A garden-tool company sells through DIY chains and wants a robotic lawn mower for private gardens. Its customers want a short lawn without weekly work. The mower stays outdoors all season, keeps inside a buried boundary wire and returns to its station to charge. Children and pets share the lawn, so it must notice an obstacle met from any side, and stop when it is lifted or tipped or when someone hits a stop button. Owners carry it by hand, hose it down and change worn blades themselves.

The company renegotiates its price every year. The first works price is €170, and it must fall by 3 % a year without new tooling.

The maker moulds plastics and assembles by hand. Its moulds take at most two side slides and no unscrewing cores, and it has no machine that lays sealant.

Two things exist already:
- **Battery pack:** 18 V (20 V peak), 4 Ah, 96 × 42 × 70 mm.
- **Charging station:** 21 V, 3 A, through two level prongs. They are 16 mm wide and 44 mm apart between centres, with undersides 165 mm above the ground, and reach 90 mm into the mower.

| Need | Target or limit |
|---|---|
| Volume | 30,000 a year |
| Lawn | 1,000 m², all of it cut twice a week, in daytime |
| Cutting width | 220 mm nominal |
| Cutting height | at least 30 to 50 mm, set by hand |
| Running time | 1.15 h a charge at 62 W mean draw |
| Slope | 40 % |
| Size | at most 700 × 450 × 270 mm |
| Mass | at most 10 kg |
| Water and dirt | IP25 |
| Blades at rest after a stop | within 2 s |
| Safety standard | IEC 60335-2-107 |

# The design

## What the lawn and the slope ask for

A 200 mm wheel at 32 rpm travels 0.335 m/s, or 1.2 km/h. With a 220 mm cut that is 0.074 m²/s, or 305 m² in 1.15 h. Charging takes about 1.5 h, so a twelve-hour day holds four to five runs, about 1,370 m². Between two cuts the mower covers the lawn's area almost five times, which leaves room for the overlap of a random path.

At the 10 kg limit, a 40 % slope pulls back with 98 × 0.37 = 36 N. Grass adds perhaps 10 N. Each of two driven wheels then needs 46 × 0.1 / 2 = 2.3 N·m.

## Where wheels, disc and battery go

| Question | Taken | Also weighed | Why it loses |
|---|---|---|---|
| Drive | Two rear wheels, two front casters | Driven front wheels | Uphill, about 98 × 0.37 × 110 / 308 = 13 N moves to the rear axle, off the driven wheels |
| Obstacles | Whole shell floats on a sealed chassis | Switch bar across the nose | Sides and tail swing out in a turn and would need bars of their own |
| Cutting height | Motor and disc move together on one thread | Raising the chassis on its wheels | Four supports must move in step, two of them driven |
| Cutter drive | Motor straight on the disc | Small motor with a belt | Adds bearings, a belt cover and adjustment to a tight price |

The disc turns 141 mm ahead of the axle. Its shield has a radius of 115.5 mm and passes between the wheels, whose inner faces are at 152 mm. The casters swing within a radius of 65 mm and clear the shield by 23 mm. The battery stands behind the axle, where its weight helps the driven wheels grip.

## Driving without loading the gearbox

Each wheel has an 18 V planetary gearmotor rated at 3 N·m, 4.5 N·m peak, against the 2.3 N·m needed.

The wheel's middle is 51 mm outside the chassis seat. If the finished 8.8 kg mower stands on its drive wheels alone, each carries 43 N. Two 6901 bearings, 11.5 mm apart, then take 43 × 46 / 11.5 = 172 N and 129 N. They sit in the moulded flange, so the gearbox carries only torque. A sleeve between their inner rings takes the force of fitting the shaft, which would otherwise pass through the balls.

A sintered six-pointed hub drives the wheel. A plain D-bore in polypropylene would put the peak torque on one small flat.

Price settles the wheel: one polypropylene moulding with 36 lugs and no rubber tyre, the same on both sides.

## Cutting at eight heights from 25 to 60 mm

Three blades swing on a disc at 3,100 rpm. Their tips run at 325 × 0.11 = 36 m/s, and they fold back when they strike a stone. The motor gives 0.18 × 325 = 58 W.

The motor stands in a cup with a six-start thread on its outside. The dial turns a sleeve round it. Eight marks, 40° apart, make 280° for 35 mm of stroke, so the lead is 45 mm and each mark is 5 mm.

The tooling limit shapes this pair. The cup's thread stands in two sectors, so two slides can leave it. The sleeve has six lugs instead of a full thread, each formed through a window in its top.

## A shell that feels a push

Four rubber posts carry the shell. Rubber buffers end its travel at 5 mm each way. A magnet under the bonnet moves over sensors inside the chassis. The posts have 15 mm shanks of 70 Shore A, because a soft post would let the shell's own weight read as a bump on a slope. The estimated shift there is under 1 mm, still to be tested.

The charging leaves sit on the chassis deck, not in the shell. The nose is an open funnel that leads the prongs to them, so no wire has to flex with the shell.

## Noticing a lift, and stopping

Each caster stem slides 10 mm in its bearings. Off the ground it drops and takes a magnet away from a sensor. A tilt sensor on the main board, not drawn here, is to notice tipping. The stop button carries two magnets, and either channel clears a latch that cuts off wheels and cutter and brakes them through their windings.

## Keeping a hose out

The two chassis halves meet in one plane, with an endless silicone ring laid in by hand, since no machine lays sealant. Lip seals close the three driven shafts. A rolling rubber fold joins the moving cup to the floor. O-rings seal dial, drive flanges and motor screws, and a membrane lets the case breathe.

## Materials and processes at 30,000 a year

| Pieces | Material | Process and what it asks |
|---|---|---|
| Shell, trim, dial, stop cap and base, wheel covers | ASA | Injection moulded; coloured through, no paint |
| Lower chassis, hatch, handle, blade shield, bellows ring, caster wheels | PP-GF30 | Injection moulded; draft, cored bosses |
| Drive flanges, motor cup, disc, caster forks | PA6-GF30 | Injection moulded; stiff at screws and bearings |
| Upper chassis, nose socket | PC-ABS | Injection moulded; straight pull |
| Height sleeve, post keepers | Acetal | Injection moulded; low friction |
| Drive wheels, skirt | PP | Injection moulded |
| Lid | PC | Injection moulded in a polished tool |
| Posts, bellows; perimeter seal | EPDM; silicone | Pressed in moulds |
| Blades | Stainless 420 | Stamped, hardened, ground |
| Charging contacts | Phosphor bronze | Stamped, nickel plated |
| Caster pins and stems | Stainless 304 | Cold headed, ground |
| Star hubs | Stainless steel | Sintered in one level |
| Cutter hub | Aluminium 6061-T6 | Turned, drilled |

Motors, battery, display, bearings, shaft seals, magnets, connectors and screws are bought.

## Leads that move, and plugs that could be mixed up

The 7 mm cutter lead has a loop for the 35 mm stroke and leaves the cup through a slot open at the rim, so the motor goes in with its plugs on. Its sensor plug has seven ways and the gearmotors' plugs have six, because a swap would put motor voltage on 3.3 V sensors. The display lead's plugs have nine ways, one of them empty, and the front board's have eight: with eight on both, the two leads could be swapped on the main board. The display lead is 240 mm long, so it can be plugged in while the case is open.

## Building and servicing

The lower chassis takes the cutter unit, drives, casters and main board. The upper chassis is filled on the bench, plugged in and closed with 14 screws. Dial, handle, battery, blades and wheels follow. The shell goes on last and snaps onto its posts.

An owner turns the mower over to change blades, one screw each. Four screws open the battery hatch.

## Check against the brief

| Target | Verdict |
|---|---|
| 30,000 a year | Met in choice of process: moulded, stamped, headed and sintered pieces |
| €170, falling 3 % | Not costed; served by one-piece wheels, direct cutter drive, no wire to the shell and shared left and right parts; brakes, lift sensing at the tail and the wider shell add to it; a priced parts list must show both figures before release |
| 1,000 m² twice a week | Area met, 4.8 times over; coverage to be tested |
| 220 mm nominal cut | Met: 219 mm across the tips |
| 30 to 50 mm height | Met: 25 to 60 mm |
| 1.15 h at 62 W | Missed: 72 Wh / 62 W = 1.16 h, but only with a new pack, charged full and drained flat, and the diode in the charging path keeps it below the station's 21 V. A transistor with almost no voltage drop must replace the diode; a used pack still misses. Pack and draw are given, so I ask the buyer: may runs get shorter as the pack ages, since the area leaves room? |
| 40 % slope | Torque met; standing still once stopped missed, for want of a parking brake; grip on wet grass to be tested |
| Size | Met as drawn: 624 × 405 × 242 mm; the wider shell takes the width past 425 mm, of 450 mm allowed |
| Mass | Met as drawn: 8.8 kg; brakes, lift sensing at the tail and the wider shell must stay within the 1.2 kg left |
| IP25 | To be tested |
| Blades at rest in 2 s | To be tested |
| IEC 60335-2-107 | To be tested |
| Battery pack | Met: beside the plug's step the bay leaves 97 × 42.9 × 74 mm for the pack's 96 × 42 × 70 mm |
| Station | Met as drawn: the leaves too are 44 mm apart, and the prongs pass their crests by 16 mm and press them down by 3 mm. They lie flat 1.5 mm further down, so docking on muddy wheels is to be tested |
| Obstacle met from any side | Missed at the wheels' outer faces; elsewhere to be tested |
| Stop when lifted or tipped | Missed for a lift by the handle or the shell's tail until the casters have dropped; otherwise to be tested |
| Mould limits | Met: two side slides at most, no unscrewing cores |
| Boundary wire and way home | To be tested; the coils belong on the front board and aren't drawn |
| Stop button | Either magnet is to act after 1.3 mm of 5 mm travel; to be tested with the latch |
| Outdoors all season | Not shown: lid, skirt, nose socket and wheels need UV-stabilised grades and a weathering test |
| Carried by hand | The handle's two screws share 8.8 × 9.8 = 86 N; their hold is to be tested |

Weak spots that stay open:
- There is no parking brake. The shorted motors let the mower creep on a steep slope. Each gearmotor needs a brake that grips without current and holds the whole pull, 36 × 0.1 = 3.6 N·m at the wheel, since a mower askew on a slope loads one wheel more than the other. It adds cost, its draw must fit within the 62 W, and whether both brakes fit in the 36 mm between the motors must be checked.
- The cutter motor has no heat sink. In long heavy grass it slows, then rests. At rated load 18 × 4.2 − 58 = 18 W of heat must leave through its plastic cup and the sealed case. Whether the winding stays below 90 °C on a hot day must be worked out and measured; if not, the cup needs a metal path for the heat.
- Lifted by the tail handle or the shell's tail, the mower tips onto its comb at 13°, but the casters have dropped only at 17°; after reversing they point forward, and both angles are steeper still. Until then the lift goes unnoticed, since the tilt sensor must let a 40 % slope pass. Handle and shell tail must each give a little when pulled up, trip a sensor inside the case and clear the stop latch before the wheels leave the ground; this adds a moulding.
- The wheels stand 7 mm or more outside the shell, so an obstacle that touches only a wheel's side isn't felt. The shell must reach down over the wheels' outer faces and clear them by more than 5 × 217 / 156 = 7 mm, since a push at the tail also turns it between its 5 mm buffers. This makes the mower wider than 405 + 2 × (7 + 3.2) = 425 mm, of 450 mm allowed.
- At cuts of 30 and 25 mm the cup's side fins have left their guide, and the thread alone centres it. Sloped fin tops lead it back in. The disc's wobble there must be measured; if it is too great, the guide must reach lower.

The model that follows still lacks the brakes, the lift sensing at the tail and the wider shell. All three hold up its release, because children share the lawn, and so do the charging diode, the priced parts list and the buyer's answer on running time.

design.py (build123d, millimetres) builds the pieces and their assembly, and ends with product, the parts list, where each made piece names the folder of its shop programs. Its other words: bodies: what moves as one, the first standing still; joins: how the copies of a body hold; joints: a tree, each at 0 in the pose drawn; holds_by: the pair that keeps a setting, or hand, or load; lifted: off the floor for this move; stops: copies that meet at the end of a range; couples: gears, screws, belts and cables; rolls: how it runs on the floor; springs: their two ends; cables: drawn only; order: each copy with the way it comes from, and how far; show: about six seconds of the product at work; along: threaded on before the wire is fixed; flexes: a piece that bends as the hinge; slings: cloth or cord fast to two bodies; bends: pressed aside as the other moves; yearly: how many are made in a year; spec: the ratings, loads, sizes and flows of such a product; drives: what moves each axis; tools: tool points with their payload. Part 1 of 3:

FILE: design.py
"""Robotic lawn mower, 20 V, 220 mm cut. Origin on the ground under the rear axle; +x is its left, the nose points to -y."""

import math
from functools import cache

from build123d import *


SIDES = (1, -1)

# Shell
SHELL_WALL = 3.2
FOOT_Z, RIM_Z, TAIL_Z, CROWN_Z = 55, 71, 115, 219
# Left half of the hull, as ribs from the nose to the tail. Each has its blend, then its corners from the rim lip up to the console opening.
HULL_RIBS = [
    (7, [(44, -464, 78), (44, -461, 81), (43, -453, 110), (41, -448, 116), (44, -444, 144), (50, -433, 184), (48, -428, 192), (37, -385, 205), (42, -222)]),  # bumper plate
    (4, [(88, -456, 78), (87, -453, 81), (68, -451, 92), (63, -446, 97), (54, -442, 145), (66, -431, 177), (66, -423, 188), (44, -384, 203), (47, -221)]),  # lamp hollow, inner edge
    (14, [(112, -447, 78), (110, -444, 81), (98, -440, 95), (91, -433, 98), (88, -423, 140), (88, -417, 168), (89, -409, 179), (62, -377, 201), (49, -219)]),  # lamp hollow
    (2, [(128, -438, 78), (126, -435, 81), (118, -428, 96), (108, -421, 100), (117, -401, 134), (111, -399, 156), (110, -392, 171), (72, -368, 200), (50, -216)]),  # lamp hollow, outer edge
    (2, [(141, -428, 78), (138, -426, 81), (128, -421, 98), (127, -418, 104), (127, -398, 138), (126, -386, 158), (120, -378, 171), (78, -358, 200), (51, -212)]),  # cheek, inner edge
    (5, [(162, -404, 78), (159, -402, 81), (156, -391, 100), (153, -379, 120), (150, -367, 139), (132, -368, 162), (125, -358, 173), (80, -342, 201), (52, -205)]),  # cheek, outer edge
    (30, [(174, -352, 78), (171, -351, 81), (167, -340, 101), (162, -333, 120), (155, -325, 145), (132, -322, 168), (128, -320, 179), (84, -305, 206), (52, -195)]),  # flank
    (4, [(184, -208, 78), (181, -208, 81), (177, -203, 102), (172, -220, 117), (161, -262, 154), (137, -258, 178), (133, -256, 189), (91, -248, 211), (52, -180)]),  # side pocket, lip
    (4, [(184, -196, 78), (181, -196, 81), (178, -192, 102), (161, -190, 116), (146, -243, 174), (138, -241, 181), (134, -240, 191), (92, -232, 213), (52, -170)]),  # side pocket, floor
    (4, [(186, -100, 78), (183, -100, 81), (182, -100, 106), (164, -100, 120), (153, -94, 193), (146, -94, 200), (142, -94, 212), (98, -94, 221), (50, -94)]),  # behind the arch's front
    (4, [(160, -60, 78), (158, -60, 84), (155, -60, 106), (150, -60, 125), (140, -60, 185), (134, -60, 196), (126, -60, 210), (98, -56, 220), (50, -50)]),  # under the arch
    (10, [(142, 70, 78), (141, 70, 84), (139, 70, 115), (134, 70, 172), (128, 68, 183), (122, 66, 190), (110, 64, 210), (78, 52, 216), (50, 30)]),  # under the arch
    (5, [(124, 135, 78), (124, 134, 84), (122, 131, 115), (118, 119, 176), (112, 115, 186), (104, 110, 190), (90, 101, 210), (66, 72, 215), (46, 50)]),  # tail bumper, end
    (22, [(78, 161, 78), (78, 160, 84), (77, 155, 115), (72, 143, 175), (70, 136, 186), (67, 127, 190), (62, 116, 210), (50, 84, 215), (36, 58)]),  # tail bumper, corner
    (30, [(30, 165, 78), (30, 164, 84), (30, 160, 115), (30, 149, 176), (30, 142, 186), (30, 131, 190), (28, 122, 210), (24, 90, 215), (18, 60)]),  # tail
]
HULL_BLENDS = (0, 1, 1, 2, 2, 2.5, 2.5, 6, 40, 0)  # one for each line that runs round the hull, from the foot up
HULL_SOFT, HULL_CRISP_LINES = 25, (3, 4, 5, 6)
# Left wheel arch, as profiles from inside the hull outward. Each has its blend, then its corners from the front foot over the wheel to the rear foot.
ARCH_PROFILES = [
    (0, [(62, -100, 40), (62, -96, 125), (62, -86, 172), (62, -62, 196), (62, 10, 198), (62, 70, 194), (62, 98, 150), (62, 138, 40)]),
    (6, [(128, -126, 40), (122, -122, 125), (112, -106, 190), (97, -80, 219), (93, 10, 219), (84, 94, 212.5), (94, 120, 158), (102, 168, 40)]),  # valley
    (7, [(178, -125, 40), (172, -121, 125), (156, -109, 192), (144, -85, 234), (146, 10, 236), (149, 98, 227), (141, 124, 162), (128, 172, 40)]),  # ridge
    (2, [(190, -120, 40), (190, -117, 125), (189, -97, 182), (187, -67, 209), (192, 10, 215), (195, 77, 210), (191, 101, 164), (177, 157, 40)]),  # outer edge
    (0, [(210, -115, 40), (210, -111, 125), (210, -91, 174), (210, -61, 198), (210, 10, 204), (210, 68, 201), (210, 91, 158), (210, 146, 40)]),
]
ARCH_BLENDS = (2, 30, 25, 22, 60, 24, 30, 2)
# Plan of the arch's open side, at the foot; the front foot ends in a flat for the gate
ARCH_EDGE, ARCH_LEAN = [(192.5, -500), (192.5, -113), (188.5, -108, 5), (188.5, -40, 200), (195.4, 84, 30), (180, 121), (150, 200)], 1.2
OPENING = [(59, -238, 17), (74, -150, 200), (80, -60, 200), (80, 52, 60), (70, 94, 26), (20, 98, 100)]  # x, y and radius of each corner
OPENING_Z = 203  # lower edge of its flange
RAIL_RECESS, RAIL_Z = [(70, -92), (95, -80), (105, -24), (104, -14), (86, 12), (70, 12)], 218
RAIL_BARS = [(79.5, -110, 40, 4, 0), (87, -90, 30, 9, 1), (83.5, -60, 26, 4, 0), (92, -32, 34, 10, 1)]  # x, y, length, width, slotted
RAIL_TOP, RAIL_SKEW = 224, -6
LEDGE_Y, LEDGE_LENGTH, LID_FOOT_X = -80, 14, 71
CATCH_X, CATCH = 67, (5, 2)  # magnets that keep the lid shut
LID_PAD, LID_PAD_AT, LID_PAD_ANGLE = 5, (49.4, -236.4), 22  # the open lid leans on two pads
LID_HEEL, LID_HEEL_Z = [(42, -226.5), (64, -226.5), (64, -220), (42, -220)], 194  # and its front edge bears on two heels 15 lower, which take a push off the pins
KNUCKLE_X, KNUCKLE_W, KNUCKLE_TOP = (51.3, 57, 64.4), 11, 216.4  # of the lid's hinge: inner end, end of the bridge and root
BONNET_Y, BONNET_PANEL, BONNET_RISE = -238, [(40, -122), (46, 10)], (1.7, -0.9)  # its plan from the opening's front edge, and its height there and at its front end
MAGNET_AT, MAGNET_Z = (0, -328), 167  # bump magnet
FLOAT = 5  # travel of the shell each way
# Three rubber buffers on the deck stand in rings under the shell and end its travel: x, y and top of each
BUFFERS, BUFFER, BUFFER_LAP = [(0, -285, 203), (100, -10, 209)], (16, 22, 20), 10

# Trim
TRIM_GAP, TRIM_WALL = 0.2, 2.6
TRIM_TIP_Y = -428.5  # the two front tips end in a flat for the gate
TRIM_INNER = [(70, -373, 24), (98, -176, 4), (89, -139, 4), (99, -88, 1), (139, -103, 1), (160, -120, 1), (200, -120, 1), (200, 0, 1)]
TRIM_SIDE = [(-90, 210), (-160, 198), (-370, 167), (-480, 167)]  # y and z of its lower edge along the flank
TRIM_FRONT = [(200, 160), (116, 166), (81, 182), (49, 191)]  # x and z of its lower edge across the nose
TRIM_NOTCH = [(52, -445, 1), (46, -421, 8), (36, -407, 14)]
TRIM_WELLS = [(60, -398, 188.5), (102, -335, 181), (112, -235, 194), (118, -135, 204)]  # x, y and floor of each screw well

# Skirt
SKIRT_PLAN = [(42, -460, 200), (112, -445, 110), (158, -402, 45), (170, -345, 200), (179, -205, 400), (181, -60)]
SKIRT_FLANGE, SKIRT_BAND, SKIRT_REACH, SKIRT_END = 2.6, 3.2, 20, -119
SKIRT_HEM = [(-480, 47), (-396, 44), (-392, 31), (-362, 31), (-345, 42), (-125, 37), (-96, 33)]  # y and z of its lower edge
TOOTH_PITCH, TOOTH_TIPS, TOOTH_Z, COMB_Z = 26, (-451, -450.5, -446, -440, -430), 33, 60
SKIRT_SCREWS = [(26, -452.5, 103), (104, -434, 93), (166, -290, 104), (172, -155, 104)]  # x, y and top of each core pin

# Nose socket
SOCKET = [(39, 147, 7), (49, 172, 12), (47, 185, 7)]  # x, z and radius
SOCKET_FACE, SOCKET_WALL = [(-446, 144), (-434, 188)], 2.4
SOCKET_FUNNEL, SOCKET_TAPER = (-432, -412), 10  # it is open at the back, and leads the station's prongs onto the deck
SOCKET_SCREW, CONTACT_AT, CONTACT_T = (30, -396, 180), (22, -352), 0.5

# Lid
LID_PIVOT, LID_OPEN, LID_Z, LID_WALL = (-216, 211), 96, 222, 2
LID_LUGS, LID_PIN, LID_PIN_LENGTH, LID_PIN_HEAD, LID_PIN_GROOVE = (36, 49), 4, 27, (7, 2.4), (3.2, 3.9, 0.65)
LID_RINGS = [
    [(52, -227, 216), (66, -150, 216), (72, -95, 216), (74, -34, 216), (56, 4, 216), (22, 4, 216)],
    [(51, -226, 226), (65, -150, 227), (71, -95, 228), (73, -35, 228), (55, 3, 228), (22, 3, 228)],
    [(44, -219, 229), (51, -150, 234), (52, -95, 238), (48, -52, 239), (48, -3, 232), (20, -3, 231)],
    [(30, -195, 232), (34, -150, 236), (34, -100, 240), (30, -66, 241), (25, -58, 241), (12, -58, 241)],
]
LID_BLENDS = [8, 40, 20, 4, 4, 4]
LID_CROWN, LID_TAB = [(8, -100), (9, -96), (9, -90), (8, -84), (6, -80), (3, -80)], (38, 9)
LID_DIP, LID_DIP_Z = [(20, -48, 3), (42, 0), (42, 20)], 230
LID_RIB = [(-210, 210), (-170, 218), (-110, 237), (-210, 237)]  # runs back from each outer lug

# Chassis
WALL, TUB_WALL, DRAFT = 3, 3.8, 1.5
PLAN = [(68, -385, 14), (118, -342, 14), (118, 92, 14), (84, 126, 14)]
SPLIT_Z, DECK_Z, CONSOLE_Z = 140, 163, 207
FLOOR_Z, TROUGH_Z, REAR_Z, TROUGH_Y = 92, 70, 83, 31
RIM_WIDTH, GROOVE, GROOVE_DEPTH, TONGUE = 7, (-4.2, 0.2), 5, 2
# Case screws: x, y, the way that each ear points, and the foot of its two gussets
CASE_EARS, EAR_REACH = [(52, -396, -90, 112), (129, -325, 0, 112), (129, -235, 0, 112), (129, -145, 0, 112), (129, -55, 0, 112), (129, 70, 0, 88), (50, 137, 90, 88)], 11
CASE_SCREWS, UPPER_EAR = [ear[:2] for ear in CASE_EARS], 5.5
GATE_TAB = (134, -120)
POSTS, KEEPER_Z, POST_EAR, POST_COLLAR = [(72, -285), (98, 48)], 189, 14, 2.6
POST_SEAT, POST_NECK, POST_HEAD = KEEPER_Z - DECK_Z, 3.4, 11  # height of a post's shoulder
POST_BARB, POST_TIP, POST_CUP = 12.8, 9.2, 7.6  # across its head
POST_SHANK = 15  # stout enough to keep the shell centred on a slope
VENT_AT = (-88, -60)
COLLAR_D = 5.8  # where a screw passes through rubber or foam, it clamps a collar
BAY, BAY_Y, BAY_TOP, BATTERY, BATTERY_X, BATTERY_Z = (132, 44), 82, 140, (96, 42, 70), -17, 66
INLET_AT, INLET_Z, INLET_WALL, INLET_STEP, INLET_HOLE = (46, 73), 114, 2, 32, (11.8, 19)  # the battery's socket, in a step of the bay's roof
HATCH, HATCH_SCREWS, GASKET, GASKET_GAP = (160, 58), [(73, BAY_Y - 13), (73, BAY_Y + 13)], 3, 1.9
FIN_COUNT, FIN_PITCH, FIN_END, OUTER_FIN_END = 11, 18.4, (52, 27), (80, 40)  # y of the rear edge and z of the lower one
HANDLE_ROOT, HANDLE_Z, HANDLE_PLAN = (57, 118), (62, 78), [(62, 110), (62, 139, 14), (40, 152, 30)]

# Console
CONSOLE = [(52, -203, 18), (66, -70, 200), (67, 56, 30), (56, 90, 22)]
PANEL_HALF, PANEL_REAR = 55, 4
FOIL = 0.125  # the overlay, thin enough for a finger to work the keys through it
WINDOW, WINDOW_Y, PANE = (64, 32), -49, 1
KEY_COUNT, KEY_PITCH, KEY_Y, KEY_D = 6, 16, -15, 13
STOP_Y, STOP_CAP, STOP_BASE, STOP_TOP, STOP_SCREW_X = 42, (96, 38), (124, 58), 236, 56
STOP_TRAVEL, STOP_SPRING_X, STOP_MAGNET_X, STOP_MAGNET_Z, STOP_FLOOR = 5, 20, 35, 5.5, 2.2
STOP_SPRING, STOP_SPRING_LENGTH = (9, 0.7), STOP_TOP - 3.6 - CONSOLE_Z
STUD_X, STUD_Y = 6, 80

# Drive
AXLE_Z, WHEEL_R, WHEEL_X, WHEEL_W, DRUM_R, LUGS = 100, 100, 152, 50, 88, 18
COVER_R, BOSS_R, SPOKES, SPOKE_PHASE, WEB_Z = 71.5, 25, 6, 18, 37
HOOK_R, HOOK_Z = 59.2, 26
SEAT_X, SEAT_BORE, SEAT_SCREW, MOTOR_PCD = 126, 48, 23.5, 36
FACE_SEAL = (2.4, 0.78)  # seat of the O-ring round each motor screw: how much wider than the screw, and how deep
SHAFT_D, SHAFT_FLAT, STAR, HUB_Z = 12, 11, (13, 9.5), (2, 22)
DRIVE_BEARING, CASTER_BEARING, PRESS = (12, 24, 6), (8, 22, 7), 0.08  # 6901 and 608
DRIVE_BEARING_Z, DRIVE_SEAL_Z, DRIVE_SEAL = (2, 13.5), 20, (12, 25, 7)  # two bearings take the wheel's overhang, 170 and 130 N, so that the gearbox carries only torque
DRIVE_SLEEVE_D, DRIVE_SHOULDERS = 15, (DRIVE_BEARING_Z[0] + DRIVE_BEARING[2], DRIVE_BEARING_Z[1])  # a sleeve between their inner rings keeps the shaft's fitting force off the balls

# Casters
CASTER, CASTER_R, CASTER_W, TRAIL, TOWER_TOP = (72, -332), 40, 28, 24, 126
PIN_D, PIN_GRIP, END_PLAY, FORK_GAP, FORK_LEG, FORK_CROWN, SPACER = 8, 45, 0.3, 36.4, 4.3, 4.5, 4
# Each stem slides in its bearings: off the ground the caster drops, and takes its magnet away from the lift sensor over it
STEM_D, STEM_LENGTH, DROP, STEM_MAGNET = 7.96, 63, 10, (5, 3)
STEM_Z, STEM_CLIP_Z = TOWER_TOP - PIN_GRIP, PIN_GRIP + DROP

# Cutter and height unit, drawn at the highest cut
CUTTER_Y, CUT_Z, CUT_WIDTH, STROKE = -141, 60, 220, 35
DIAL_D, DIAL_Z, DIAL_STEPS, DIAL_STEP, DIAL_FLUTES, DIAL_FLUTE, DIAL_POINTS = 80, (208.5, 226), 8, 40, 9, 13, -50
DIAL_RANGE = (DIAL_STEPS - 1) * DIAL_STEP
LEAD, STARTS = STROKE * 360 / DIAL_RANGE, 6
CUP_R, CREST_R, CUP_Z, CUP_SCREW_R, KEYWAY = 34, 38, (86, 194.5), 38.5, 8.4
CUP_FIN, CUP_FIN_LEAD = (5, 2.4), (1, 3)  # depth and thickness of a guide fin, and depth and length of the slope that leads it back into the guide from the lowest cut
MOTOR_LEAD_D, LEAD_OUT_Z = 7, 136
CUTTER_MOTOR, CUTTER_MOTOR_Z, CUTTER_PCD = (57, 55), 96, 38
SLEEVE_Z, LUG_Z, LUG_ARC, JOURNAL_D, JOURNAL_TOP = (141, 199), 146, 34, 12, 217
WELL_R, WELL_Z, GUIDE_Z, RING_SCREW_R = 58.5, 119, 109, 65
DETENT_X, DETENT_SCREWS, DETENT_Z, DETENT_T, DETENT_W = 46.8, (-49, -62), 149.2, 0.8, 8
DIAL_KEYS = (0, 110, 250)  # uneven, so that the dial goes on one way only
HUB, HUB_BASE, HUB_PCD, SET_SCREW_Z = (34, 12), 70, 24, 7
DISC_R, PIVOT_R, BLADES, BLADE, BLADE_EYE, BEVEL = 92, 84, 3, (35, 18, 0.6), 9.4, 20

# Boards: width, length, middle y, underside z, and screws about the middle
PCB = 1.6
MAIN_BOARD, MAIN_SCREWS = (170, 112, -6, 127), [(78, -48), (78, 48), (24, -48), (24, 48)]
DISPLAY_BOARD, DISPLAY_SCREWS = (108, 144, -12, 195.8), [(46, -64), (46, -17), (46, 12), (46, 64), (0, 12)]
FRONT_BOARD, FRONT_SCREWS = (162, 34, -323, 152), [(56, 10)]
# Sockets: series (JST VH or XH), ways, and x and y on the board
MAIN_SOCKETS = {"battery": ("VH", 5, 50, 44), "charge": ("VH", 2, 74, 22), "cutter": ("VH", 3, 40, -38), "cutter sensors": ("XH", 7, 61, -38), "left": ("XH", 6, 70, -4), "right": ("XH", 6, -68, -4), "front": ("XH", 8, -56, -46), "display": ("XH", 9, -52, 44)}
DISPLAY_SOCKETS = {"display": ("XH", 9, -26, 34), "rain": ("XH", 2, 20, 60)}
FRONT_SOCKETS = {"front": ("XH", 8, 22, 9)}
SERIES = {"VH": (3.96, 8.5, 10, 1.7), "XH": (2.5, 5.8, 7, 1)}  # pitch, depth, height and pin hole


def mirrored(half):
    """A whole outline from the corners of its left half."""
    return [*half, *((-p[0], *p[1:]) for p in reversed(half))]


def outline(corners, inset=0):
    """A face through corners (x, y) or (x, y, radius), moved inward by inset."""
    points = [Vector(*c[:2]) for c in corners]
    sense = math.copysign(1, sum(a.cross(b).Z for a, b in zip(points, points[1:] + points[:1])))
    bends = []
    for k, (p, corner) in enumerate(zip(points, corners)):
        before, after = (p - points[k - 1]).normalized(), (points[(k + 1) % len(points)] - p).normalized()
        turn = math.atan2(before.cross(after).Z, before.dot(after))
        inward = Vector(0, 0, sense).cross(before + after).normalized()
        convex = math.copysign(1, turn) * sense
        p = p + inward * (inset / math.cos(turn / 2))
        radius = max(corner[2] - inset * convex, 0.3) if len(corner) > 2 and corner[2] else 0
        reach = radius * abs(math.tan(turn / 2))
        bends.append((p - before * reach, p + inward * (convex * radius * (1 / math.cos(turn / 2) - 1)), p + after * reach, radius))
    edges = []
    for (a, mid, b, radius), following in zip(bends, bends[1:] + bends[:1]):
        edges += [Edge.make_three_point_arc(a, mid, b)] if radius else []
        edges.append(Edge.make_line(b, following[0]))
    face = Face(Wire(edges))
    return face if face.normal_at().Z > 0 else -face


def rectangle(w, h, radius=0, x=0, y=0):
    return [(x + i * w / 2, y + j * h / 2, radius) for i, j in ((1, -1), (1, 1), (-1, 1), (-1, -1))]


def slope(degrees):
    return math.tan(math.radians(degrees))


def polar(radius, degrees):
    return radius * math.cos(math.radians(degrees)), radius * math.sin(math.radians(degrees))


def prism(corners, z0, z1, draft=0, inset=0):
    """The outline, of its size at z0, raised or sunk to z1; it narrows by draft on the way."""
    start = Pos(0, 0, z0) * outline(corners, inset)
    if not draft:
        return Solid.extrude(start, (0, 0, z1 - z0))
    end = Pos(0, 0, z1) * outline(corners, inset + abs(z1 - z0) * slope(draft))
    return Solid.make_loft([start.outer_wire(), end.outer_wire()], ruled=True)


def across(profile, x0, x1):
    """A side profile (y, z) drawn out from x0 to x1."""
    return Plane.YZ * prism(profile, x0, x1)


def along(profile, y0, y1, draft=0, inset=0):
    """A front profile (x, z) drawn out from y0 to y1."""
    return Plane.XZ * prism(profile, -y0, -y1, draft, inset)


def peg(d, z0, z1, x=0, y=0, draft=0):
    """A round boss or core pin, d across at z0, that narrows toward z1."""
    base = Plane((x, y, z0), x_dir=(0.6, 0.8, 0), z_dir=(0, 0, z1 - z0))
    if not draft:
        return Solid.make_cylinder(d / 2, abs(z1 - z0), base)
    return Solid.make_cone(d / 2, d / 2 - abs(z1 - z0) * slope(draft), abs(z1 - z0), base)


def turned(profile):
    """A profile (radius, z) revolved about z."""
    return Solid.revolve(Plane.XZ * outline(profile), 360, Axis.Z)


def both(shape):
    """A left-hand feature and its mirror image."""
    return [shape, shape.mirror(Plane.YZ)]


def ring_of(shape, count, start=0):
    return [Rot(0, 0, start + 360 * k / count) * shape for k in range(count)]


def sculpted(rings, round_blends, cross_blends, inset, axis):
    """A body lofted through closed rings of corners, with every crease blended. The first and last ring lie square to axis. inset gives the same body inside a wall."""
    rings = [[Vector(p) for p in ring] for ring in rings]
    rows, count = len(rings), len(rings[0])
    sense = math.copysign(1, sum(a.cross(b).dot(axis) for a, b in zip(rings[0], rings[0][1:] + rings[0][:1])))

    def moved(i, j):
        p, shift = rings[i][j], Vector()
        normals = [((rings[i][(j + u) % count] - p).cross(rings[i + v][j] - p) * (u * v * sense)).normalized() for u in (1, -1) for v in (1, -1) if 0 <= i + v < rows]
        for _ in range(8):
            shift += sum((n * (1 - shift.dot(n)) for n in normals), Vector()) / len(normals)
        if i in (0, rows - 1):
            shift += axis * ((1 if i else -1) - shift.dot(axis))
        return p, p - shift * inset

    def eased(corner, neighbour, blend):
        share = min(blend / (neighbour[0] - corner[0]).length, 0.46)
        return tuple(a + (b - a) * share for a, b in zip(corner, neighbour))

    net, lines = [[moved(i, j) for j in range(count)] for i in range(rows)], []
    for i in range(rows):
        for step in (-1, 0, 1) if 0 < i < rows - 1 else (0,):
            line = [eased(net[i][j], net[i + step][j], cross_blends[i]) if step else net[i][j] for j in range(count)]
            lines.append([(eased(line[j], line[(j + u) % count], round_blends[i][j]) if u else line[j])[1] for j in range(count) for u in (-1, 0, 1)])
    bands = [span for k in range(0, len(lines) - 1, 3) for span in ((k, k + 1), (k + 1, k + 2, k + 3))][:-1]
    strips = [span for k in range(0, 3 * count, 3) for span in ((k, k + 1, k + 2), (k + 2, (k + 3) % (3 * count)))]
    faces = [Face.make_bezier_surface([[lines[i][j] for j in strip] for i in band]) for band in bands for strip in strips]
    faces += [Face(Wire([Edge.make_bezier(*(line[j] for j in strip)) for strip in strips])) for line in (lines[0], lines[-1])]
    return Solid(Shell(faces))


def pairs(places):
    """Left-hand places and their twins on the right."""
    return [(side * p[0], *p[1:]) for p in places for side in SIDES if p[0] or side > 0]


def circle_of(radius, count, start=0):
    return [polar(radius, start + 360 * k / count) for k in range(count)]


def rib(a, b, thick, z0, z1, draft=0.6):
    """A rib from a to b in plan, thick at its root z0."""
    run = Vector(*b) - Vector(*a)
    return Pos((Vector(*a) + Vector(*b)) / 2) * Rot(0, 0, math.degrees(math.atan2(run.Y, run.X))) * prism(rectangle(run.length, thick), z0, z1, draft)


def gusset(profile, thick, root, tip):
    """A rib with the side profile (x, z), thick at the height root and thinner toward tip."""
    return along(profile, -thick, thick) & prism(rectangle(400, thick), root, tip, 0.6)


def case_ears():
    """Where each case screw stands, with x pointing away from the wall, and the foot of its gussets."""
    return [(Pos(side * x, y) * Rot(0, 0, 90 + side * (way - 90)), foot) for x, y, way, foot in CASE_EARS for side in SIDES]


def helical(section, degrees):
    """A section (radius, z) swept along the right-hand height thread, degrees to each side of +x."""
    steps = [degrees * (k / 4 - 1) for k in range(9)]
    return Solid.make_loft([Pos(0, 0, LEAD * a / 360) * Rot(0, 0, a) * Wire.make_polygon([(r, 0, z) for r, z in section]) for a in steps])


def flatted(d, flat, z0, z1, draft=0):
    """A round with one flat, on its +y side."""
    return peg(d, z0, z1, draft=draft) & prism(rectangle(2 * d, 2 * d, y=flat - 1.5 * d), z0, z1, draft)


def star(play=0):
    return [(*polar(STAR[k % 2] + (2 if k % 2 == 0 else -0.5) + play, 30 * k), 2 + (play if k % 2 == 0 else -play)) for k in range(12)]


def board_screws(board, screws):
    return [(x, board[2] + y) for x, y in pairs(screws)]


@cache
def hull(inset=0.0):
    ribs = [(blend, [(c[0][0] * 1.006, c[0][1] * 1.003, FOOT_Z - 10), *c[:-1], (*c[-1], CROWN_Z)]) for blend, c in HULL_RIBS]
    rings = [mirrored([corners[i] for _, corners in ribs]) for i in range(len(HULL_BLENDS))]
    crisp = [blend for blend, _ in ribs + ribs[::-1]]
    return sculpted(rings, [crisp if i in HULL_CRISP_LINES else [HULL_SOFT] * len(crisp) for i in range(len(rings))], HULL_BLENDS, inset, Vector(0, 0, 1))


@cache
def arch(inset=0.0):
    return sculpted([corners for _, corners in ARCH_PROFILES], [ARCH_BLENDS] * len(ARCH_PROFILES), [blend for blend, _ in ARCH_PROFILES], inset, Vector(1, 0, 0))


def under_rim():
    """All that lies below the shell's rim."""
    return across([(-600, 0), (-600, RIM_Z), (-100, RIM_Z), (60, TAIL_Z), (300, TAIL_Z), (300, 0)], -300, 300)


def between_arch_edges():
    return prism(mirrored(ARCH_EDGE), 20, 260, ARCH_LEAN)


def console_opening(inset=0):
    return prism(mirrored(OPENING), 250, OPENING_Z, 2, inset - 1)


def nose_opening():
    return along(mirrored(SOCKET), -520, -412, 0.6, -1.3)


def lid_ledges():
    """The shelves that the lid stands on, the knuckles of its hinge, and the pads that stop it over its outer lugs. A pin lies on its knuckle's floor and under the bridge."""
    (y, z), (inner, middle, root) = LID_PIVOT, KNUCKLE_X
    shelf = prism(rectangle(18, LEDGE_LENGTH, 1, LID_FOOT_X, LEDGE_Y), RAIL_Z - 4, RAIL_Z) - peg(CATCH[0] + 0.1, RAIL_Z - CATCH[1], RAIL_Z + 1, CATCH_X, LEDGE_Y)
    knuckle = prism(rectangle(root - inner, KNUCKLE_W, 1, (inner + root) / 2, y), OPENING_Z, KNUCKLE_TOP, 0.6)
    knuckle -= prism(rectangle(10, LID_PIN + 0.8, x=middle + 4.4, y=y), z - LID_PIN / 2 - 0.15, KNUCKLE_TOP + 1, -0.6)
    pad = Pos(*LID_PAD_AT) * Rot(Z=LID_PAD_ANGLE) * prism(rectangle(LID_PAD, LID_PAD), OPENING_Z, KNUCKLE_TOP, 0.6)
    return both(shelf) + both(knuckle) + both(pad)


def lid_heels():
    """Each is cut back to the face that the lid's rim has when it is open."""
    y, z = LID_PIVOT
    swung = Pos(0, y, z) * Rot(LID_OPEN, 0, 0) * prism(rectangle(109, 60), LID_Z - z, LID_Z - z + 20, -1)
    return both(prism(LID_HEEL, OPENING_Z, LID_HEEL_Z, 1) - swung)


def bonnet_panel():
    """The raised middle of the bonnet, which runs out toward the nose."""
    (_, front_y, front_z), (_, rear_y) = HULL_RIBS[0][1][-2:]
    fall = (CROWN_Z - front_z) / (rear_y - front_y)
    tilt = math.degrees(math.atan(fall + (BONNET_RISE[1] - BONNET_RISE[0]) / BONNET_PANEL[0][1]))
    return Pos(0, BONNET_Y, CROWN_Z - fall * (rear_y - BONNET_Y) + BONNET_RISE[0]) * Rot(tilt, 0, 0) * prism(mirrored(BONNET_PANEL), 0, -2.8, -60)


def ledge_windows():
    """The way of the core up to the undersides of the shelves and the bridges."""
    (y, z), (inner, middle, _) = LID_PIVOT, KNUCKLE_X
    under_shelf = prism(rectangle(26, LEDGE_LENGTH + 1, x=LID_FOOT_X + 2, y=LEDGE_Y), OPENING_Z - 1, RAIL_Z - SHELL_WALL, 0.6)
    under_bridge = prism(rectangle(middle - inner + 1, LID_PIN + 0.3, x=(inner + middle - 1) / 2, y=y), z + LID_PIN / 2 + 0.15, OPENING_Z - 1, -0.6)
    return both(under_shelf) + both(under_bridge)


@cache
def shell_skin():
    """The shell's outside, as one solid."""
    with BuildPart() as part:
        add([hull(), *both(arch())])
        add(between_arch_edges(), mode=Mode.INTERSECT)
        add([under_rim(), *both(prism([(*p, 2) for p in RAIL_RECESS], RAIL_Z, 245, -20))], mode=Mode.SUBTRACT)
        bars = []
        for x, y, length, width, slotted in RAIL_BARS:
            bar = prism(rectangle(width + 1, length, 1), RAIL_Z - 1.5, RAIL_TOP, 8)
            bars += both(Pos(x, y) * Rot(0, 0, RAIL_SKEW) * (bar - prism(rectangle(width - 5, length - 10, 1), RAIL_TOP + 0.5, RAIL_Z + 1, 4) if slotted else bar))
        add([*bars, bonnet_panel()])
        add([console_opening(), *(peg(7.6, z, z + 30, x, y, -1) for x, y, z in pairs(TRIM_WELLS)), *(peg(3.2, z + 1, z - 2, x, y) for x, y, z in pairs(TRIM_WELLS))], mode=Mode.SUBTRACT)
        add(lid_ledges() + lid_heels())
    return part.part


@cache
def shell_room():
    """The hollow under the shell, less its flange, wells and bosses."""
    x, y, z = SOCKET_SCREW
    keepers = [(px, py + side * POST_EAR, KEEPER_Z + 3) for px, py in pairs(POSTS) for side in SIDES]
    bosses = [peg(6.4, bz, 235, bx, by, -0.6) - peg(2.3, bz - 1, bz + 11, bx, by, 0.3) for bx, by, bz in keepers + pairs([(x, y, z + 2.5)])]
    bosses += [peg(7.6, RIM_Z, top + 40, bx, by, -0.6) - peg(3.1, RIM_Z - 1, top, bx, by, 0.5) for bx, by, top in pairs(SKIRT_SCREWS)]
    ring = BUFFER[1] + 2 * FLOAT
    bosses += [peg(ring + 4.8, top - BUFFER_LAP, 240, bx, by, -0.6) - peg(ring + 2 * BUFFER_LAP * slope(0.6), top - BUFFER_LAP, 240, bx, by, 0.6) for bx, by, top in pairs(BUFFERS)] + lid_heels()
    bosses.append(peg(13.6, MAGNET_Z, 215, *MAGNET_AT, -0.6) - peg(10.1, MAGNET_Z - 1, MAGNET_Z + 5, *MAGNET_AT) - peg(9, MAGNET_Z, 215, *MAGNET_AT, 0.6))
    with BuildPart() as part:
        add([hull(SHELL_WALL), *both(arch(SHELL_WALL))])
        add(between_arch_edges(), mode=Mode.INTERSECT)
        add([under_rim(), *both(prism([(*p, 2) for p in RAIL_RECESS], RAIL_Z - SHELL_WALL, 245, -20, -2))], mode=Mode.SUBTRACT)
        add([console_opening(-SHELL_WALL).cut(*ledge_windows()), *(peg(11.6, wz - 2, wz + 30, wx, wy, -1) for wx, wy, wz in pairs(TRIM_WELLS)), *bosses], mode=Mode.SUBTRACT)
    return part.part


def make_shell():
    with BuildPart() as part:
        add(shell_skin())
        add([shell_room(), nose_opening()], mode=Mode.SUBTRACT)
    return part.part


@cache
def trim_skin():
    """The hull, raised by the trim's thickness outside the bonnet and the notch over the socket."""
    with BuildPart() as part:
        add(hull(-TRIM_GAP - TRIM_WALL))
        add([prism(mirrored(TRIM_INNER), 150, 240, -0.6), prism(mirrored(TRIM_NOTCH), 150, 240, -0.6), prism(rectangle(300, 60, y=TRIM_TIP_Y - 30), 150, 240)], mode=Mode.SUBTRACT)
    return part.part


def above_trim_edge():
    return across([*TRIM_SIDE, (-480, 260), (-40, 260), (-40, TRIM_SIDE[0][1])], -199, 199) & along([*mirrored(TRIM_FRONT), (-200, 270), (200, 270)], -490, -30)


@cache
def trim_room():
    """The hull under the trim, less the trim's screw bosses."""
    with BuildPart() as part:
        add(hull(-TRIM_GAP))
        add([peg(6.4, z, z + 30, x, y, -0.6) - peg(2.3, z - 1, z + 8.5, x, y) for x, y, z in pairs(TRIM_WELLS)], mode=Mode.SUBTRACT)
    return part.part


def make_trim():
    with BuildPart() as part:
        add(trim_skin())
        add(above_trim_edge(), mode=Mode.INTERSECT)
        add(trim_room(), mode=Mode.SUBTRACT)
    return part.part


SKIRT_TAIL = [(SKIRT_END, RIM_Z + 1), (SKIRT_END + 2, 62), (-97, 40), (SKIRT_HEM[-1][0], SKIRT_HEM[-1][1])]


def make_skirt():
    plan, under = mirrored(SKIRT_PLAN), RIM_Z - SKIRT_FLANGE
    with BuildPart() as part:
        add(prism(plan, under, 25, 0.7))
        add(prism(plan, under, 24, -0.7, SKIRT_BAND), mode=Mode.SUBTRACT)
        comb = 4 * TOOTH_PITCH
        add(along(mirrored([(comb + 17, 20), (comb + 16, 47), (comb + 8, 57), (comb - 6, COMB_Z)]), -480, -400), mode=Mode.SUBTRACT)
        add(prism(plan, under, RIM_Z, inset=-2.5) - prism(plan, under, RIM_Z, inset=SKIRT_REACH))
        add(across([*SKIRT_HEM[:-1], *SKIRT_TAIL[::-1], (-480, RIM_Z + 1)], -200, 200), mode=Mode.INTERSECT)
        for k, tip in enumerate(TOOTH_TIPS):
            fin = across([(tip - 7, under + 1), (tip - 6, 52), (tip - 1.5, TOOTH_Z, 1), (tip + 3.5, TOOTH_Z, 1), (tip + 11, 54), (tip + 12, under + 1)], 0, 200)
            add(both(fin & prism(rectangle(3, 60, x=(k + 0.5) * TOOTH_PITCH, y=tip), under + 1, TOOTH_Z - 1, 0.7)))
        add([peg(4.3, under - 1, RIM_Z + 1, x, y) for x, y, _ in pairs(SKIRT_SCREWS)], mode=Mode.SUBTRACT)
    return part.part


def socket_mouth():
    """All that lies ahead of the socket's sloping face."""
    (y0, z0), (y1, z1) = SOCKET_FACE
    return across([(y0, 100), (y0, z0), (y1, z1), (y1, 230), (-520, 230), (-520, 100)], -100, 100)


def socket_funnel(inset):
    """The socket as a solid, or its way inside a wall."""
    profile, (neck, back) = mirrored(SOCKET), SOCKET_FUNNEL
    return along(profile, -450, neck, 1, inset) + along(profile, neck, back, SOCKET_TAPER, inset + (neck + 450) * slope(1))


def make_socket():
    x, y, z = SOCKET_SCREW
    with BuildPart() as part:
        add([socket_funnel(-0.3), along(rectangle(2 * x + 14, 3, y=z + 1.25), SOCKET_FUNNEL[1] - 9, y + 4, 0.6)])
        add([socket_mouth(), socket_funnel(SOCKET_WALL)], mode=Mode.SUBTRACT)
        add([prism([(sx - 1.6, y - 1.6, 1.5), (sx + 1.6, y - 1.6, 1.5), (sx + 1.8, y + 6), (sx - 1.8, y + 6)], z - 1, z + 4) for sx in (x, -x)], mode=Mode.SUBTRACT)
    return part.part


def bent_strip(thick, width, radius, start, legs):
    """A strip that lies on z = 0 from x = start, as flat lengths, each followed by a bend (upward if positive)."""
    place, solids = Pos(start, 0, 0), []
    for length, angle in legs:
        solids.append(place * Solid.make_box(length, width, thick, Plane((0, -width / 2, 0))))
        place *= Pos(length, 0, 0)
        if angle:
            centre = thick + radius if angle > 0 else -radius
            section = Face(Wire.make_polygon([(0, -width / 2, 0), (0, width / 2, 0), (0, width / 2, thick), (0, -width / 2, thick)]))
            solids.append(place * Solid.revolve(section, abs(angle), Axis((0, 0, centre), (0, -angle, 0))))
            place *= Pos(0, 0, centre) * Rot(0, -angle, 0) * Pos(0, 0, -centre)
    return solids


CONTACT_W, CONTACT_BEND, CONTACT_START, CONTACT_LEGS = 24, 1, -6, [(12, 8), (32, -53), (13, 0)]


def make_contact():
    """A leaf on the deck, drawn free. The station's prong rides up its ramp and presses it down by 3, with 6 N; at 4.5 and 360 MPa it lies on the deck."""
    with BuildPart() as part:
        add(bent_strip(CONTACT_T, CONTACT_W, CONTACT_BEND, CONTACT_START, CONTACT_LEGS))
        Cylinder(1.6, 3, mode=Mode.SUBTRACT)
    return part.part


@cache
def lid_body(inset=0.0):
    rings = [mirrored(ring) for ring in [*LID_RINGS, [(*p, 241.5) for p in LID_CROWN]]]
    return sculpted(rings, [LID_BLENDS + LID_BLENDS[::-1]] * len(rings), (0, 1.5, 3, 12, 0), inset, Vector(0, 0, 1))


LID_HOLE = LID_PIN + 0.15


def make_lid():
    y, z = LID_PIVOT
    roof, below = LID_Z + 12, prism(rectangle(200, 300, y=-110), 200, LID_Z)
    lug = across([(y - 5, z - 5, 4.5), (y + 5, z - 5, 4.5), (y + 14, roof), (y - 6, roof)], 0, 100)
    # Hinge lugs, the rib that keeps each pin's head from turning, the rib that carries a push against the stop, and the magnets' bosses
    hanging = [lug & prism(rectangle(4, 40, x=x, y=y), roof, z - 6, 0.6) for x in LID_LUGS]
    hanging.append(prism(rectangle(5, 4.4, x=LID_LUGS[0] - 2.2, y=y), roof, z + LID_PIN_HEAD[0] / 2 + 0.1, 0.6))
    hanging.append(across(LID_RIB, 0, 100) & prism(rectangle(2, 120, x=LID_LUGS[1], y=y + 60), roof + 4, z - 2, 0.6))
    hanging.append(peg(CATCH[0] + 3.4, roof, RAIL_Z + 0.3, CATCH_X, LEDGE_Y, 0.6))
    hanging = [h for left in hanging for h in both(left)]
    corners = both(prism(rectangle(8, 12, x=LID_LUGS[1] + 2.1, y=y - 8), roof, LID_Z, 0.6))  # tie the front edge to the outer lugs
    with BuildPart() as part:
        add(lid_body())
        add(prism(mirrored(LID_DIP), LID_DIP_Z, 245, -20), mode=Mode.SUBTRACT)
        add(prism(rectangle(*LID_TAB, 2, y=6), LID_Z, LID_Z + 3))
        add([lid_body(LID_WALL).cut(*hanging, *corners, prism(mirrored(LID_DIP), LID_DIP_Z - LID_WALL, 245, -20, -1.4)), below], mode=Mode.SUBTRACT)
        add([h & below for h in hanging])
        add(both(prism(rectangle(1.4, 10, x=LID_FOOT_X, y=LEDGE_Y), LID_Z + 1, RAIL_Z, 1)))
        add([peg(d, RAIL_Z, top, side * CATCH_X, LEDGE_Y, draft) for side in SIDES for d, top, draft in ((CATCH[0] + 0.1, RAIL_Z + 0.3 + CATCH[1], 0), (CATCH[0] - 0.8, LID_Z + 4.5, 1))], mode=Mode.SUBTRACT)
        add(Plane.YZ * peg(LID_HOLE, -70, 70, y, z), mode=Mode.SUBTRACT)
    return part.part


def make_lid_pin():
    """z = 0 is under the head; an E-clip keeps it in the lid's inner lug."""
    r, (groove, start, width) = LID_PIN / 2, LID_PIN_GROOVE
    with BuildPart() as part:
        with BuildSketch():
            RegularPolygon(LID_PIN_HEAD[0] / 2, 6, major_radius=False, rotation=30)
        extrude(amount=-LID_PIN_HEAD[1])
        add(turned([(0, 0), (r, 0), (r, start), (groove / 2, start), (groove / 2, start + width), (r, start + width), (r, LID_PIN_LENGTH - 0.4), (r - 0.4, LID_PIN_LENGTH), (0, LID_PIN_LENGTH)]))
    return part.part


def post_hollows():
    """The bore of the shank, and the wider cup in neck and head."""
    return [peg(5.6, 0, POST_SEAT, draft=1), peg(POST_CUP, POST_SEAT + POST_HEAD, POST_SEAT, draft=1)]


def make_post():
    """Rubber column of 70 Shore A that carries the shell and lets it float. Its head is a thin cone, which folds inward as the keeper slides over it."""
    seat, catch, top = POST_SEAT, POST_SEAT + POST_NECK, POST_SEAT + POST_HEAD
    head = [(5.4, catch), (POST_BARB / 2, catch), (POST_BARB / 2, catch + 0.5), (POST_TIP / 2, top), (0, top)]
    with BuildPart() as part:
        with BuildSketch():
            SlotOverall(2 * POST_EAR + 12, 16, rotation=90)
        extrude(amount=3)
        add(turned([(0, 2), (POST_SHANK / 2, 2), (POST_SHANK / 2, seat - 3, 1), (8.5, seat - 2), (8.5, seat), (5.4, seat), *head]))
        add([*post_hollows(), *(peg(COLLAR_D + 0.2, 0, 3, 0, side * POST_EAR) for side in SIDES)], mode=Mode.SUBTRACT)
    return part.part


def make_keeper():
    """The post's head snaps through it."""
    with BuildPart() as part:
        with BuildSketch():
            SlotOverall(2 * POST_EAR + 12, 18, rotation=90)
            Circle(5.5, mode=Mode.SUBTRACT)
            with Locations((0, POST_EAR), (0, -POST_EAR)):
                Circle(1.6, mode=Mode.SUBTRACT)
        extrude(amount=3)
        chamfer(part.faces().sort_by(Axis.Z)[0].edges().filter_by(lambda e: abs(e.length - 11 * math.pi) < 0.1), 1)
    return part.part


def tub_body(inset=0):
    """The lower chassis as a solid: a high floor over casters and cutter, a trough for the gearmotors."""
    front, trough, rear = FLOOR_Z + inset, TROUGH_Z + inset, REAR_Z + inset
    side = [(-400, front), (-TROUGH_Y - 6 + inset, front, 3 + inset), (-TROUGH_Y - 2 + inset, trough, 6 - inset), (TROUGH_Y + 2 - inset, trough, 6 - inset), (TROUGH_Y + 6 - inset, rear, 3 + inset), (140, rear), (140, 150), (-400, 150)]
    return prism(mirrored(PLAN), SPLIT_Z, 60, DRAFT, inset) & across(side, -130, 130)


def on_axle(side):
    """Where a drive unit sits: z points out along the axle, y up."""
    return Location(Plane((side * SEAT_X, 0, AXLE_Z), (0, side, 0), (side, 0, 0)))


SEAT_SCREWS = [(i * SEAT_SCREW, j * SEAT_SCREW) for i in SIDES for j in SIDES]
RING_SCREWS = circle_of(RING_SCREW_R, 8, 22.5)

def lead_way():
    """The slot in the guide and the well, in which the cutter's lead rises and falls."""
    return prism(rectangle(MOTOR_LEAD_D + 3, 34, 3, y=CUTTER_Y + WELL_R - 11), GUIDE_Z, SLEEVE_Z[0] + 1, -0.6)


def make_lower_chassis():
    plan, top = mirrored(PLAN), SLEEVE_Z[0]
    cutter, guide = Pos(0, CUTTER_Y), 2 * CREST_R + 7.4
    pillars = [(x, y, MAIN_BOARD[3], FLOOR_Z if y < 0 else REAR_Z) for x, y in board_screws(MAIN_BOARD, MAIN_SCREWS)] + [(DETENT_X, CUTTER_Y + y, DETENT_Z, FLOOR_Z) for y in DETENT_SCREWS]
    ring_screws = [(x, CUTTER_Y + y) for x, y in RING_SCREWS]
    with BuildPart() as part:
        add(tub_body())
        # Rim, with the ears of the case screws and the tab for the gate
        add(prism(plan, SPLIT_Z, SPLIT_Z - GROOVE_DEPTH - WALL, 1, -RIM_WIDTH))
        for ear, foot in case_ears():
            stay = gusset([(-EAR_REACH - 3, SPLIT_Z - 1), (1, SPLIT_Z - 1), (1, SPLIT_Z - 14), (-EAR_REACH - 1, foot), (-EAR_REACH - 3, foot)], 2.4, SPLIT_Z, foot)
            add([ear * prism([(-6, -4.5), (4.5, -4.5, 4.4), (4.5, 4.5, 4.4), (-6, 4.5)], SPLIT_Z, SPLIT_Z - 14, 1), *(ear * Pos(0, side * 3) * stay for side in SIDES)])
        add(prism(rectangle(10, 12, x=GATE_TAB[0] - 5, y=GATE_TAB[1]), SPLIT_Z, SPLIT_Z - 3.5))
        # Guard fins behind the cutter
        for k in range(FIN_COUNT):
            end, low = FIN_END if 0 < k < FIN_COUNT - 1 else OUTER_FIN_END
            add(across([(-14, REAR_Z + 1), (4, low, 8), (end - 5, low, 8), (end, REAR_Z + 1)], -120, 120) & prism(rectangle(3.1, 200, x=(k - FIN_COUNT // 2) * FIN_PITCH), REAR_Z + 1, low - 1, 0.6))
        # Drive seats: a tube, four bosses and their ribs
        seat = [peg(SEAT_BORE + 7, 0, -18, draft=-1), *(peg(8.4, 0, -18, x, y, -1) for x, y in SEAT_SCREWS), *(rib((x * 0.7, y * 0.7), (x, y), 2.8, -18, 0) for x, y in SEAT_SCREWS)]
        add([on_axle(side) * s for side in SIDES for s in seat])
        add(tub_body(TUB_WALL), mode=Mode.SUBTRACT)
        # Bellows well and guide tower of the cutter
        add([cutter * peg(2 * (WELL_R + WALL), FLOOR_Z + 1, WELL_Z + WALL, draft=1), cutter * peg(guide, WELL_Z + 1, top, draft=0.6)])
        add([peg(7.4, FLOOR_Z + 1, FLOOR_Z + 11, x, y, 1) for x, y in ring_screws] + [cutter * r for r in ring_of(rib((WELL_R + 1, 0), (RING_SCREW_R, 0), 5, FLOOR_Z + 1, FLOOR_Z + 11), len(RING_SCREWS), 22.5)])
        # Battery bay, and the bosses of its hatch and of the handle
        add(prism(rectangle(*BAY, 3, y=BAY_Y), REAR_Z + 1, BAY_TOP + WALL, 0.6, -WALL))
        add([peg(7.4, REAR_Z + 1, REAR_Z + 11, x, y, 1) for x, y in pairs(HATCH_SCREWS)] + [r for x, y in HATCH_SCREWS for r in both(rib((BAY[0] / 2 + 1, y), (x, y), 5, REAR_Z + 1, REAR_Z + 11))])
        add([peg(9, REAR_Z + 1, REAR_Z + 15, x, y, 1) for x, y in pairs([HANDLE_ROOT])] + both(rib(HANDLE_ROOT, (HANDLE_ROOT[0], PLAN[-1][1] - 2.5), 6, REAR_Z + 1, REAR_Z + 15)))
        # Caster towers, board pillars and floor ribs
        add([peg(28, FLOOR_Z + 1, TOWER_TOP, x, y, 0.6) for x, y in pairs([CASTER])])
        add([Pos(x, y) * r for x, y in pairs([CASTER]) for r in ring_of(rib((12, 0), (28, 0), 2.2, FLOOR_Z + 1, FLOOR_Z + 18), 4, 45)])
        add([peg(9.6, floor + 1, z, x, y, 1) for x, y, z, floor in pillars])
        add([rib((-115, y), (115, y), 2.2, FLOOR_Z + 1, FLOOR_Z + 12) for y in (-290, -235)] + [rib((0, -381.5), (0, CUTTER_Y - WELL_R - 1), 2.2, FLOOR_Z + 1, FLOOR_Z + 12)])
        # Hollows from below
        bore, seat_d, seat_h = 2 * CREST_R + 0.5, CASTER_BEARING[1] - PRESS, CASTER_BEARING[2]
        bay, step = rectangle(*BAY, 3, y=BAY_Y), rectangle(60, 60, x=INLET_STEP + 30, y=BAY_Y)
        add([cutter * (peg(2 * WELL_R, FLOOR_Z, WELL_Z, draft=1) - peg(guide, WELL_Z, GUIDE_Z, draft=0.6)), prism(bay, REAR_Z, BAY_TOP, 0.6) - prism(step, BAY_TOP, INLET_Z - INLET_WALL, 0.6)], mode=Mode.SUBTRACT)
        add(prism(bay, BAY_TOP + WALL, INLET_Z, 0.6, 0.8) & prism(step, BAY_TOP + WALL, INLET_Z, 0.6, WALL), mode=Mode.SUBTRACT)
        keys = [prism(rectangle(2.5, 6, x=side * (KEYWAY / 2 - 1.45), y=-CUP_R - 3.6), GUIDE_Z - 1, top + 1, 0.5) for side in SIDES]
        add([cutter * peg(bore, GUIDE_Z - 1, top + 1, draft=-0.5).cut(*keys), lead_way()], mode=Mode.SUBTRACT)
        add([h for x, y, z, floor in pillars for h in (peg(4.8, floor, z - 11, x, y, 1), peg(2.3, z, z - 9.4, x, y))], mode=Mode.SUBTRACT)
        add([h for x, y in pairs([CASTER]) for h in (peg(seat_d, FLOOR_Z, FLOOR_Z + seat_h, x, y), peg(seat_d, TOWER_TOP, TOWER_TOP - seat_h, x, y), peg(19.4, FLOOR_Z, TOWER_TOP, x, y, 0.6))], mode=Mode.SUBTRACT)
        add([peg(2.3, FLOOR_Z, FLOOR_Z + 9.2, x, y) for x, y in ring_screws] + [peg(2.3, REAR_Z, REAR_Z + 9, x, y) for x, y in pairs(HATCH_SCREWS)], mode=Mode.SUBTRACT)
        add([peg(3.1, REAR_Z, REAR_Z + 12.5, x, y) for x, y in pairs([HANDLE_ROOT])] + [prism(rectangle(*INLET_HOLE, 0, *INLET_AT), INLET_Z - WALL, INLET_Z)], mode=Mode.SUBTRACT)
        # Seal groove, case screws and the bores of the drive seats
        add(prism(plan, SPLIT_Z, SPLIT_Z - GROOVE_DEPTH, 1, GROOVE[0]) - prism(plan, SPLIT_Z, SPLIT_Z - GROOVE_DEPTH, -1, GROOVE[1]), mode=Mode.SUBTRACT)
        add([peg(3.1, SPLIT_Z, SPLIT_Z - 12, x, y) for x, y in pairs(CASE_SCREWS)], mode=Mode.SUBTRACT)
        bores = [peg(SEAT_BORE, 0, -18, draft=0.6), peg(SEAT_BORE + 3, 0, -2.6), *(peg(3.1, 0, -10.6, x, y) for x, y in SEAT_SCREWS)]
        add([on_axle(side) * b for side in SIDES for b in bores], mode=Mode.SUBTRACT)
    return part.part


def make_seal():
    plan, floor = mirrored(PLAN), SPLIT_Z - GROOVE_DEPTH
    with BuildPart() as part:
        add(prism(plan, floor, floor + 4, inset=GROOVE[0] + 0.45))
        add(prism(plan, floor, floor + 4, inset=GROOVE[1] - 0.45), mode=Mode.SUBTRACT)
    return part.part


KEYS = [((k - (KEY_COUNT - 1) / 2) * KEY_PITCH, KEY_Y) for k in range(KEY_COUNT)]
DIAL_STOP_R, DIAL_LUG, DIAL_LUG_ANGLE = 27, 4, -50  # the sleeve's lug
TICK, TICK_R = (7, 2, 0.4), 47.5
CONTACT_SEAT = (6.8, 1.15)  # of the 1.5 sealing washer under each contact


def panel(inset=0):
    return outline([(PANEL_HALF, PANEL_REAR, 2), (-PANEL_HALF, PANEL_REAR, 2), (-PANEL_HALF, CUTTER_Y - PANEL_HALF, PANEL_HALF - 0.5), (PANEL_HALF, CUTTER_Y - PANEL_HALF, PANEL_HALF - 0.5)], inset)


def make_upper_chassis():
    plan, console, under = mirrored(PLAN), mirrored(CONSOLE), CONSOLE_Z - WALL
    post_screws = [(x, y + side * POST_EAR) for x, y in pairs(POSTS) for side in SIDES]
    stop_screws = pairs([(STOP_SCREW_X, STOP_Y)])
    hung = [(x, y, DISPLAY_BOARD[3] + PCB, under) for x, y in board_screws(DISPLAY_BOARD, DISPLAY_SCREWS)] + [(x, y, FRONT_BOARD[3] + PCB, DECK_Z - WALL) for x, y in board_screws(FRONT_BOARD, FRONT_SCREWS)]
    with BuildPart() as part:
        add([prism(plan, SPLIT_Z, DECK_Z, 3), prism(console, CONSOLE_Z, DECK_Z - 1, -2)])
        fillet([e for e in part.edges() if abs(e.center().Z - DECK_Z) < 0.01 and e.bounding_box().size.Z < 0.01 and e in part.faces().filter_by(Plane.XY).sort_by(Axis.Z)[1].outer_wire().edges()], 4)
        fillet(part.faces().sort_by(Axis.Z)[-1].edges(), 2)
        # Flange, and the ears of the case screws with a gusset on each side
        add(prism(plan, SPLIT_Z, SPLIT_Z + WALL, inset=-RIM_WIDTH))
        stay = gusset([(-EAR_REACH - 2, SPLIT_Z + 1), (2, SPLIT_Z + 1), (2, SPLIT_Z + WALL + 1), (-EAR_REACH - 1.2, DECK_Z - 5), (-EAR_REACH - 2, DECK_Z - 5)], 2, SPLIT_Z, DECK_Z)
        tab = prism([(-8, -6.5), (UPPER_EAR, -6.5, 3), (UPPER_EAR, 6.5, 3), (-8, 6.5)], SPLIT_Z, SPLIT_Z + WALL)
        add([ear * shape for ear, _ in case_ears() for shape in (tab, Pos(0, 5.3) * stay, Pos(0, -5.3) * stay)])
        add([prism(plan, SPLIT_Z, DECK_Z - WALL, 3, WALL), prism(console, under, DECK_Z - WALL - 1, -2, WALL)], mode=Mode.SUBTRACT)
        add(prism(plan, SPLIT_Z, SPLIT_Z - TONGUE, inset=GROOVE[0] + 1) - prism(plan, SPLIT_Z, SPLIT_Z - TONGUE, inset=GROOVE[1] - 1))
        # On the console: the overlay's rim with its drains, the rain studs' pad and the springs' pegs
        drains = [Pos(0, y) * outline(rectangle(200, 6)) for y in (PANEL_REAR - 8, CUTTER_Y + 30)] + [Pos(0, CUTTER_Y - PANEL_HALF) * outline(rectangle(6, 10))]
        extrude([Pos(0, 0, CONSOLE_Z) * face for face in (panel(-2) - panel(-0.4)).cut(*drains).faces()], 0.5, dir=(0, 0, 1))
        add([prism(rectangle(2 * STUD_X + 12, 11, 5, y=STUD_Y), CONSOLE_Z, CONSOLE_Z + 1.4, 10), *(peg(4, CONSOLE_Z, CONSOLE_Z + 3, side * STOP_SPRING_X, STOP_Y, 3) for side in SIDES)])
        # On the deck: the posts' collars, the buffers' towers, and the ribs that keep the contacts from turning
        add([peg(COLLAR_D, DECK_Z, DECK_Z + POST_COLLAR, x, y) for x, y in post_screws])
        stay = gusset([(7, DECK_Z - 1), (18, DECK_Z - 1), (18, DECK_Z + 1), (7, DECK_Z + 18)], 2.2, DECK_Z - 1, DECK_Z + 18)
        add([shape for x, y, top in pairs(BUFFERS) for shape in (peg(BUFFER[0], top - 3, DECK_Z - 1, x, y, -0.6), *(Pos(x, y) * s for s in ring_of(stay, 4, 45)))])
        add([peg(BUFFER[0] - 4.8, top - 6, DECK_Z - WALL - 1, x, y, -0.6) for x, y, top in pairs(BUFFERS)], mode=Mode.SUBTRACT)
        add([prism(rectangle(1.6, 12, x=x + side * (CONTACT_W / 2 + 1), y=y), DECK_Z, DECK_Z + 1.5, 1) for x, y in pairs([CONTACT_AT]) for side in SIDES])
        # Under it: the dial's bearing and stops, and the screw bosses
        add(peg(20, CONSOLE_Z + 1, SLEEVE_Z[1] + 0.3, 0, CUTTER_Y, 1))
        stops = [Rot(0, 0, DIAL_LUG_ANGLE + turn) * prism(rectangle(8, 3, x=DIAL_STOP_R, y=side * (DIAL_LUG + 3) / 2), under, SLEEVE_Z[1] + 1) for turn, side in ((0, -1), (DIAL_RANGE, 1))]
        add([Pos(0, CUTTER_Y) * s for s in stops])
        add([peg(7, roof + 1, z, x, y, 1) for x, y, z, roof in hung] + [peg(7, DECK_Z - 1, DECK_Z - 10.5, x, y, 1) for x, y in post_screws] + [peg(7, CONSOLE_Z - 1, CONSOLE_Z - 9.1, x, y, 1) for x, y in stop_screws])
        add([rib((-114, y), (114, y), 2, DECK_Z - 2, DECK_Z - 11) for y in (-258, -222)])
        add([peg(2.3, z, z + 8.4, x, y) for x, y, z, _ in hung] + [peg(2.3, DECK_Z + POST_COLLAR, DECK_Z - 8, x, y) for x, y in post_screws] + [peg(2.3, CONSOLE_Z, CONSOLE_Z - 7.8, x, y) for x, y in stop_screws], mode=Mode.SUBTRACT)
        # The journal's hole, and the groove of its O-ring, 2.8 deep in the boss and closed by the dial's hub
        add([peg(JOURNAL_D + 0.4, 195, 210, 0, CUTTER_Y), peg(JOURNAL_D + 3.2, CONSOLE_Z - 1.8, 210, 0, CUTTER_Y)], mode=Mode.SUBTRACT)
        # The ticks of the height scale, which show through the overlay
        with BuildSketch(Plane((0, CUTTER_Y, CONSOLE_Z))):
            with PolarLocations(TICK_R, DIAL_STEPS, DIAL_POINTS, DIAL_STEPS * DIAL_STEP):
                Rectangle(*TICK[:2])
        extrude(amount=-TICK[2], mode=Mode.SUBTRACT)
        add([prism(rectangle(*WINDOW, 1, y=WINDOW_Y), under - 1, CONSOLE_Z), prism(rectangle(*WINDOW, 1, y=WINDOW_Y), CONSOLE_Z - PANE, CONSOLE_Z, inset=-3.2)], mode=Mode.SUBTRACT)
        add([peg(KEY_D, under - 1, CONSOLE_Z + 1, x, y) for x, y in KEYS] + [peg(3.2, under - 1, CONSOLE_Z + 2, side * STUD_X, STUD_Y) for side in SIDES], mode=Mode.SUBTRACT)
        add([peg(4.3, SPLIT_Z, SPLIT_Z + WALL, x, y) for x, y in pairs(CASE_SCREWS)] + [peg(5, DECK_Z - WALL - 1, DECK_Z + 1, *VENT_AT)], mode=Mode.SUBTRACT)
        add([peg(d, DECK_Z - depth, DECK_Z, x, y) for x, y in pairs([CONTACT_AT]) for d, depth in (CONTACT_SEAT, (3.2, WALL))], mode=Mode.SUBTRACT)
    return part.part


def overlay_face():
    with BuildSketch() as sketch:
        add(panel())
        with Locations((0, CUTTER_Y)):
            Circle(10.5, mode=Mode.SUBTRACT)
    return sketch.sketch
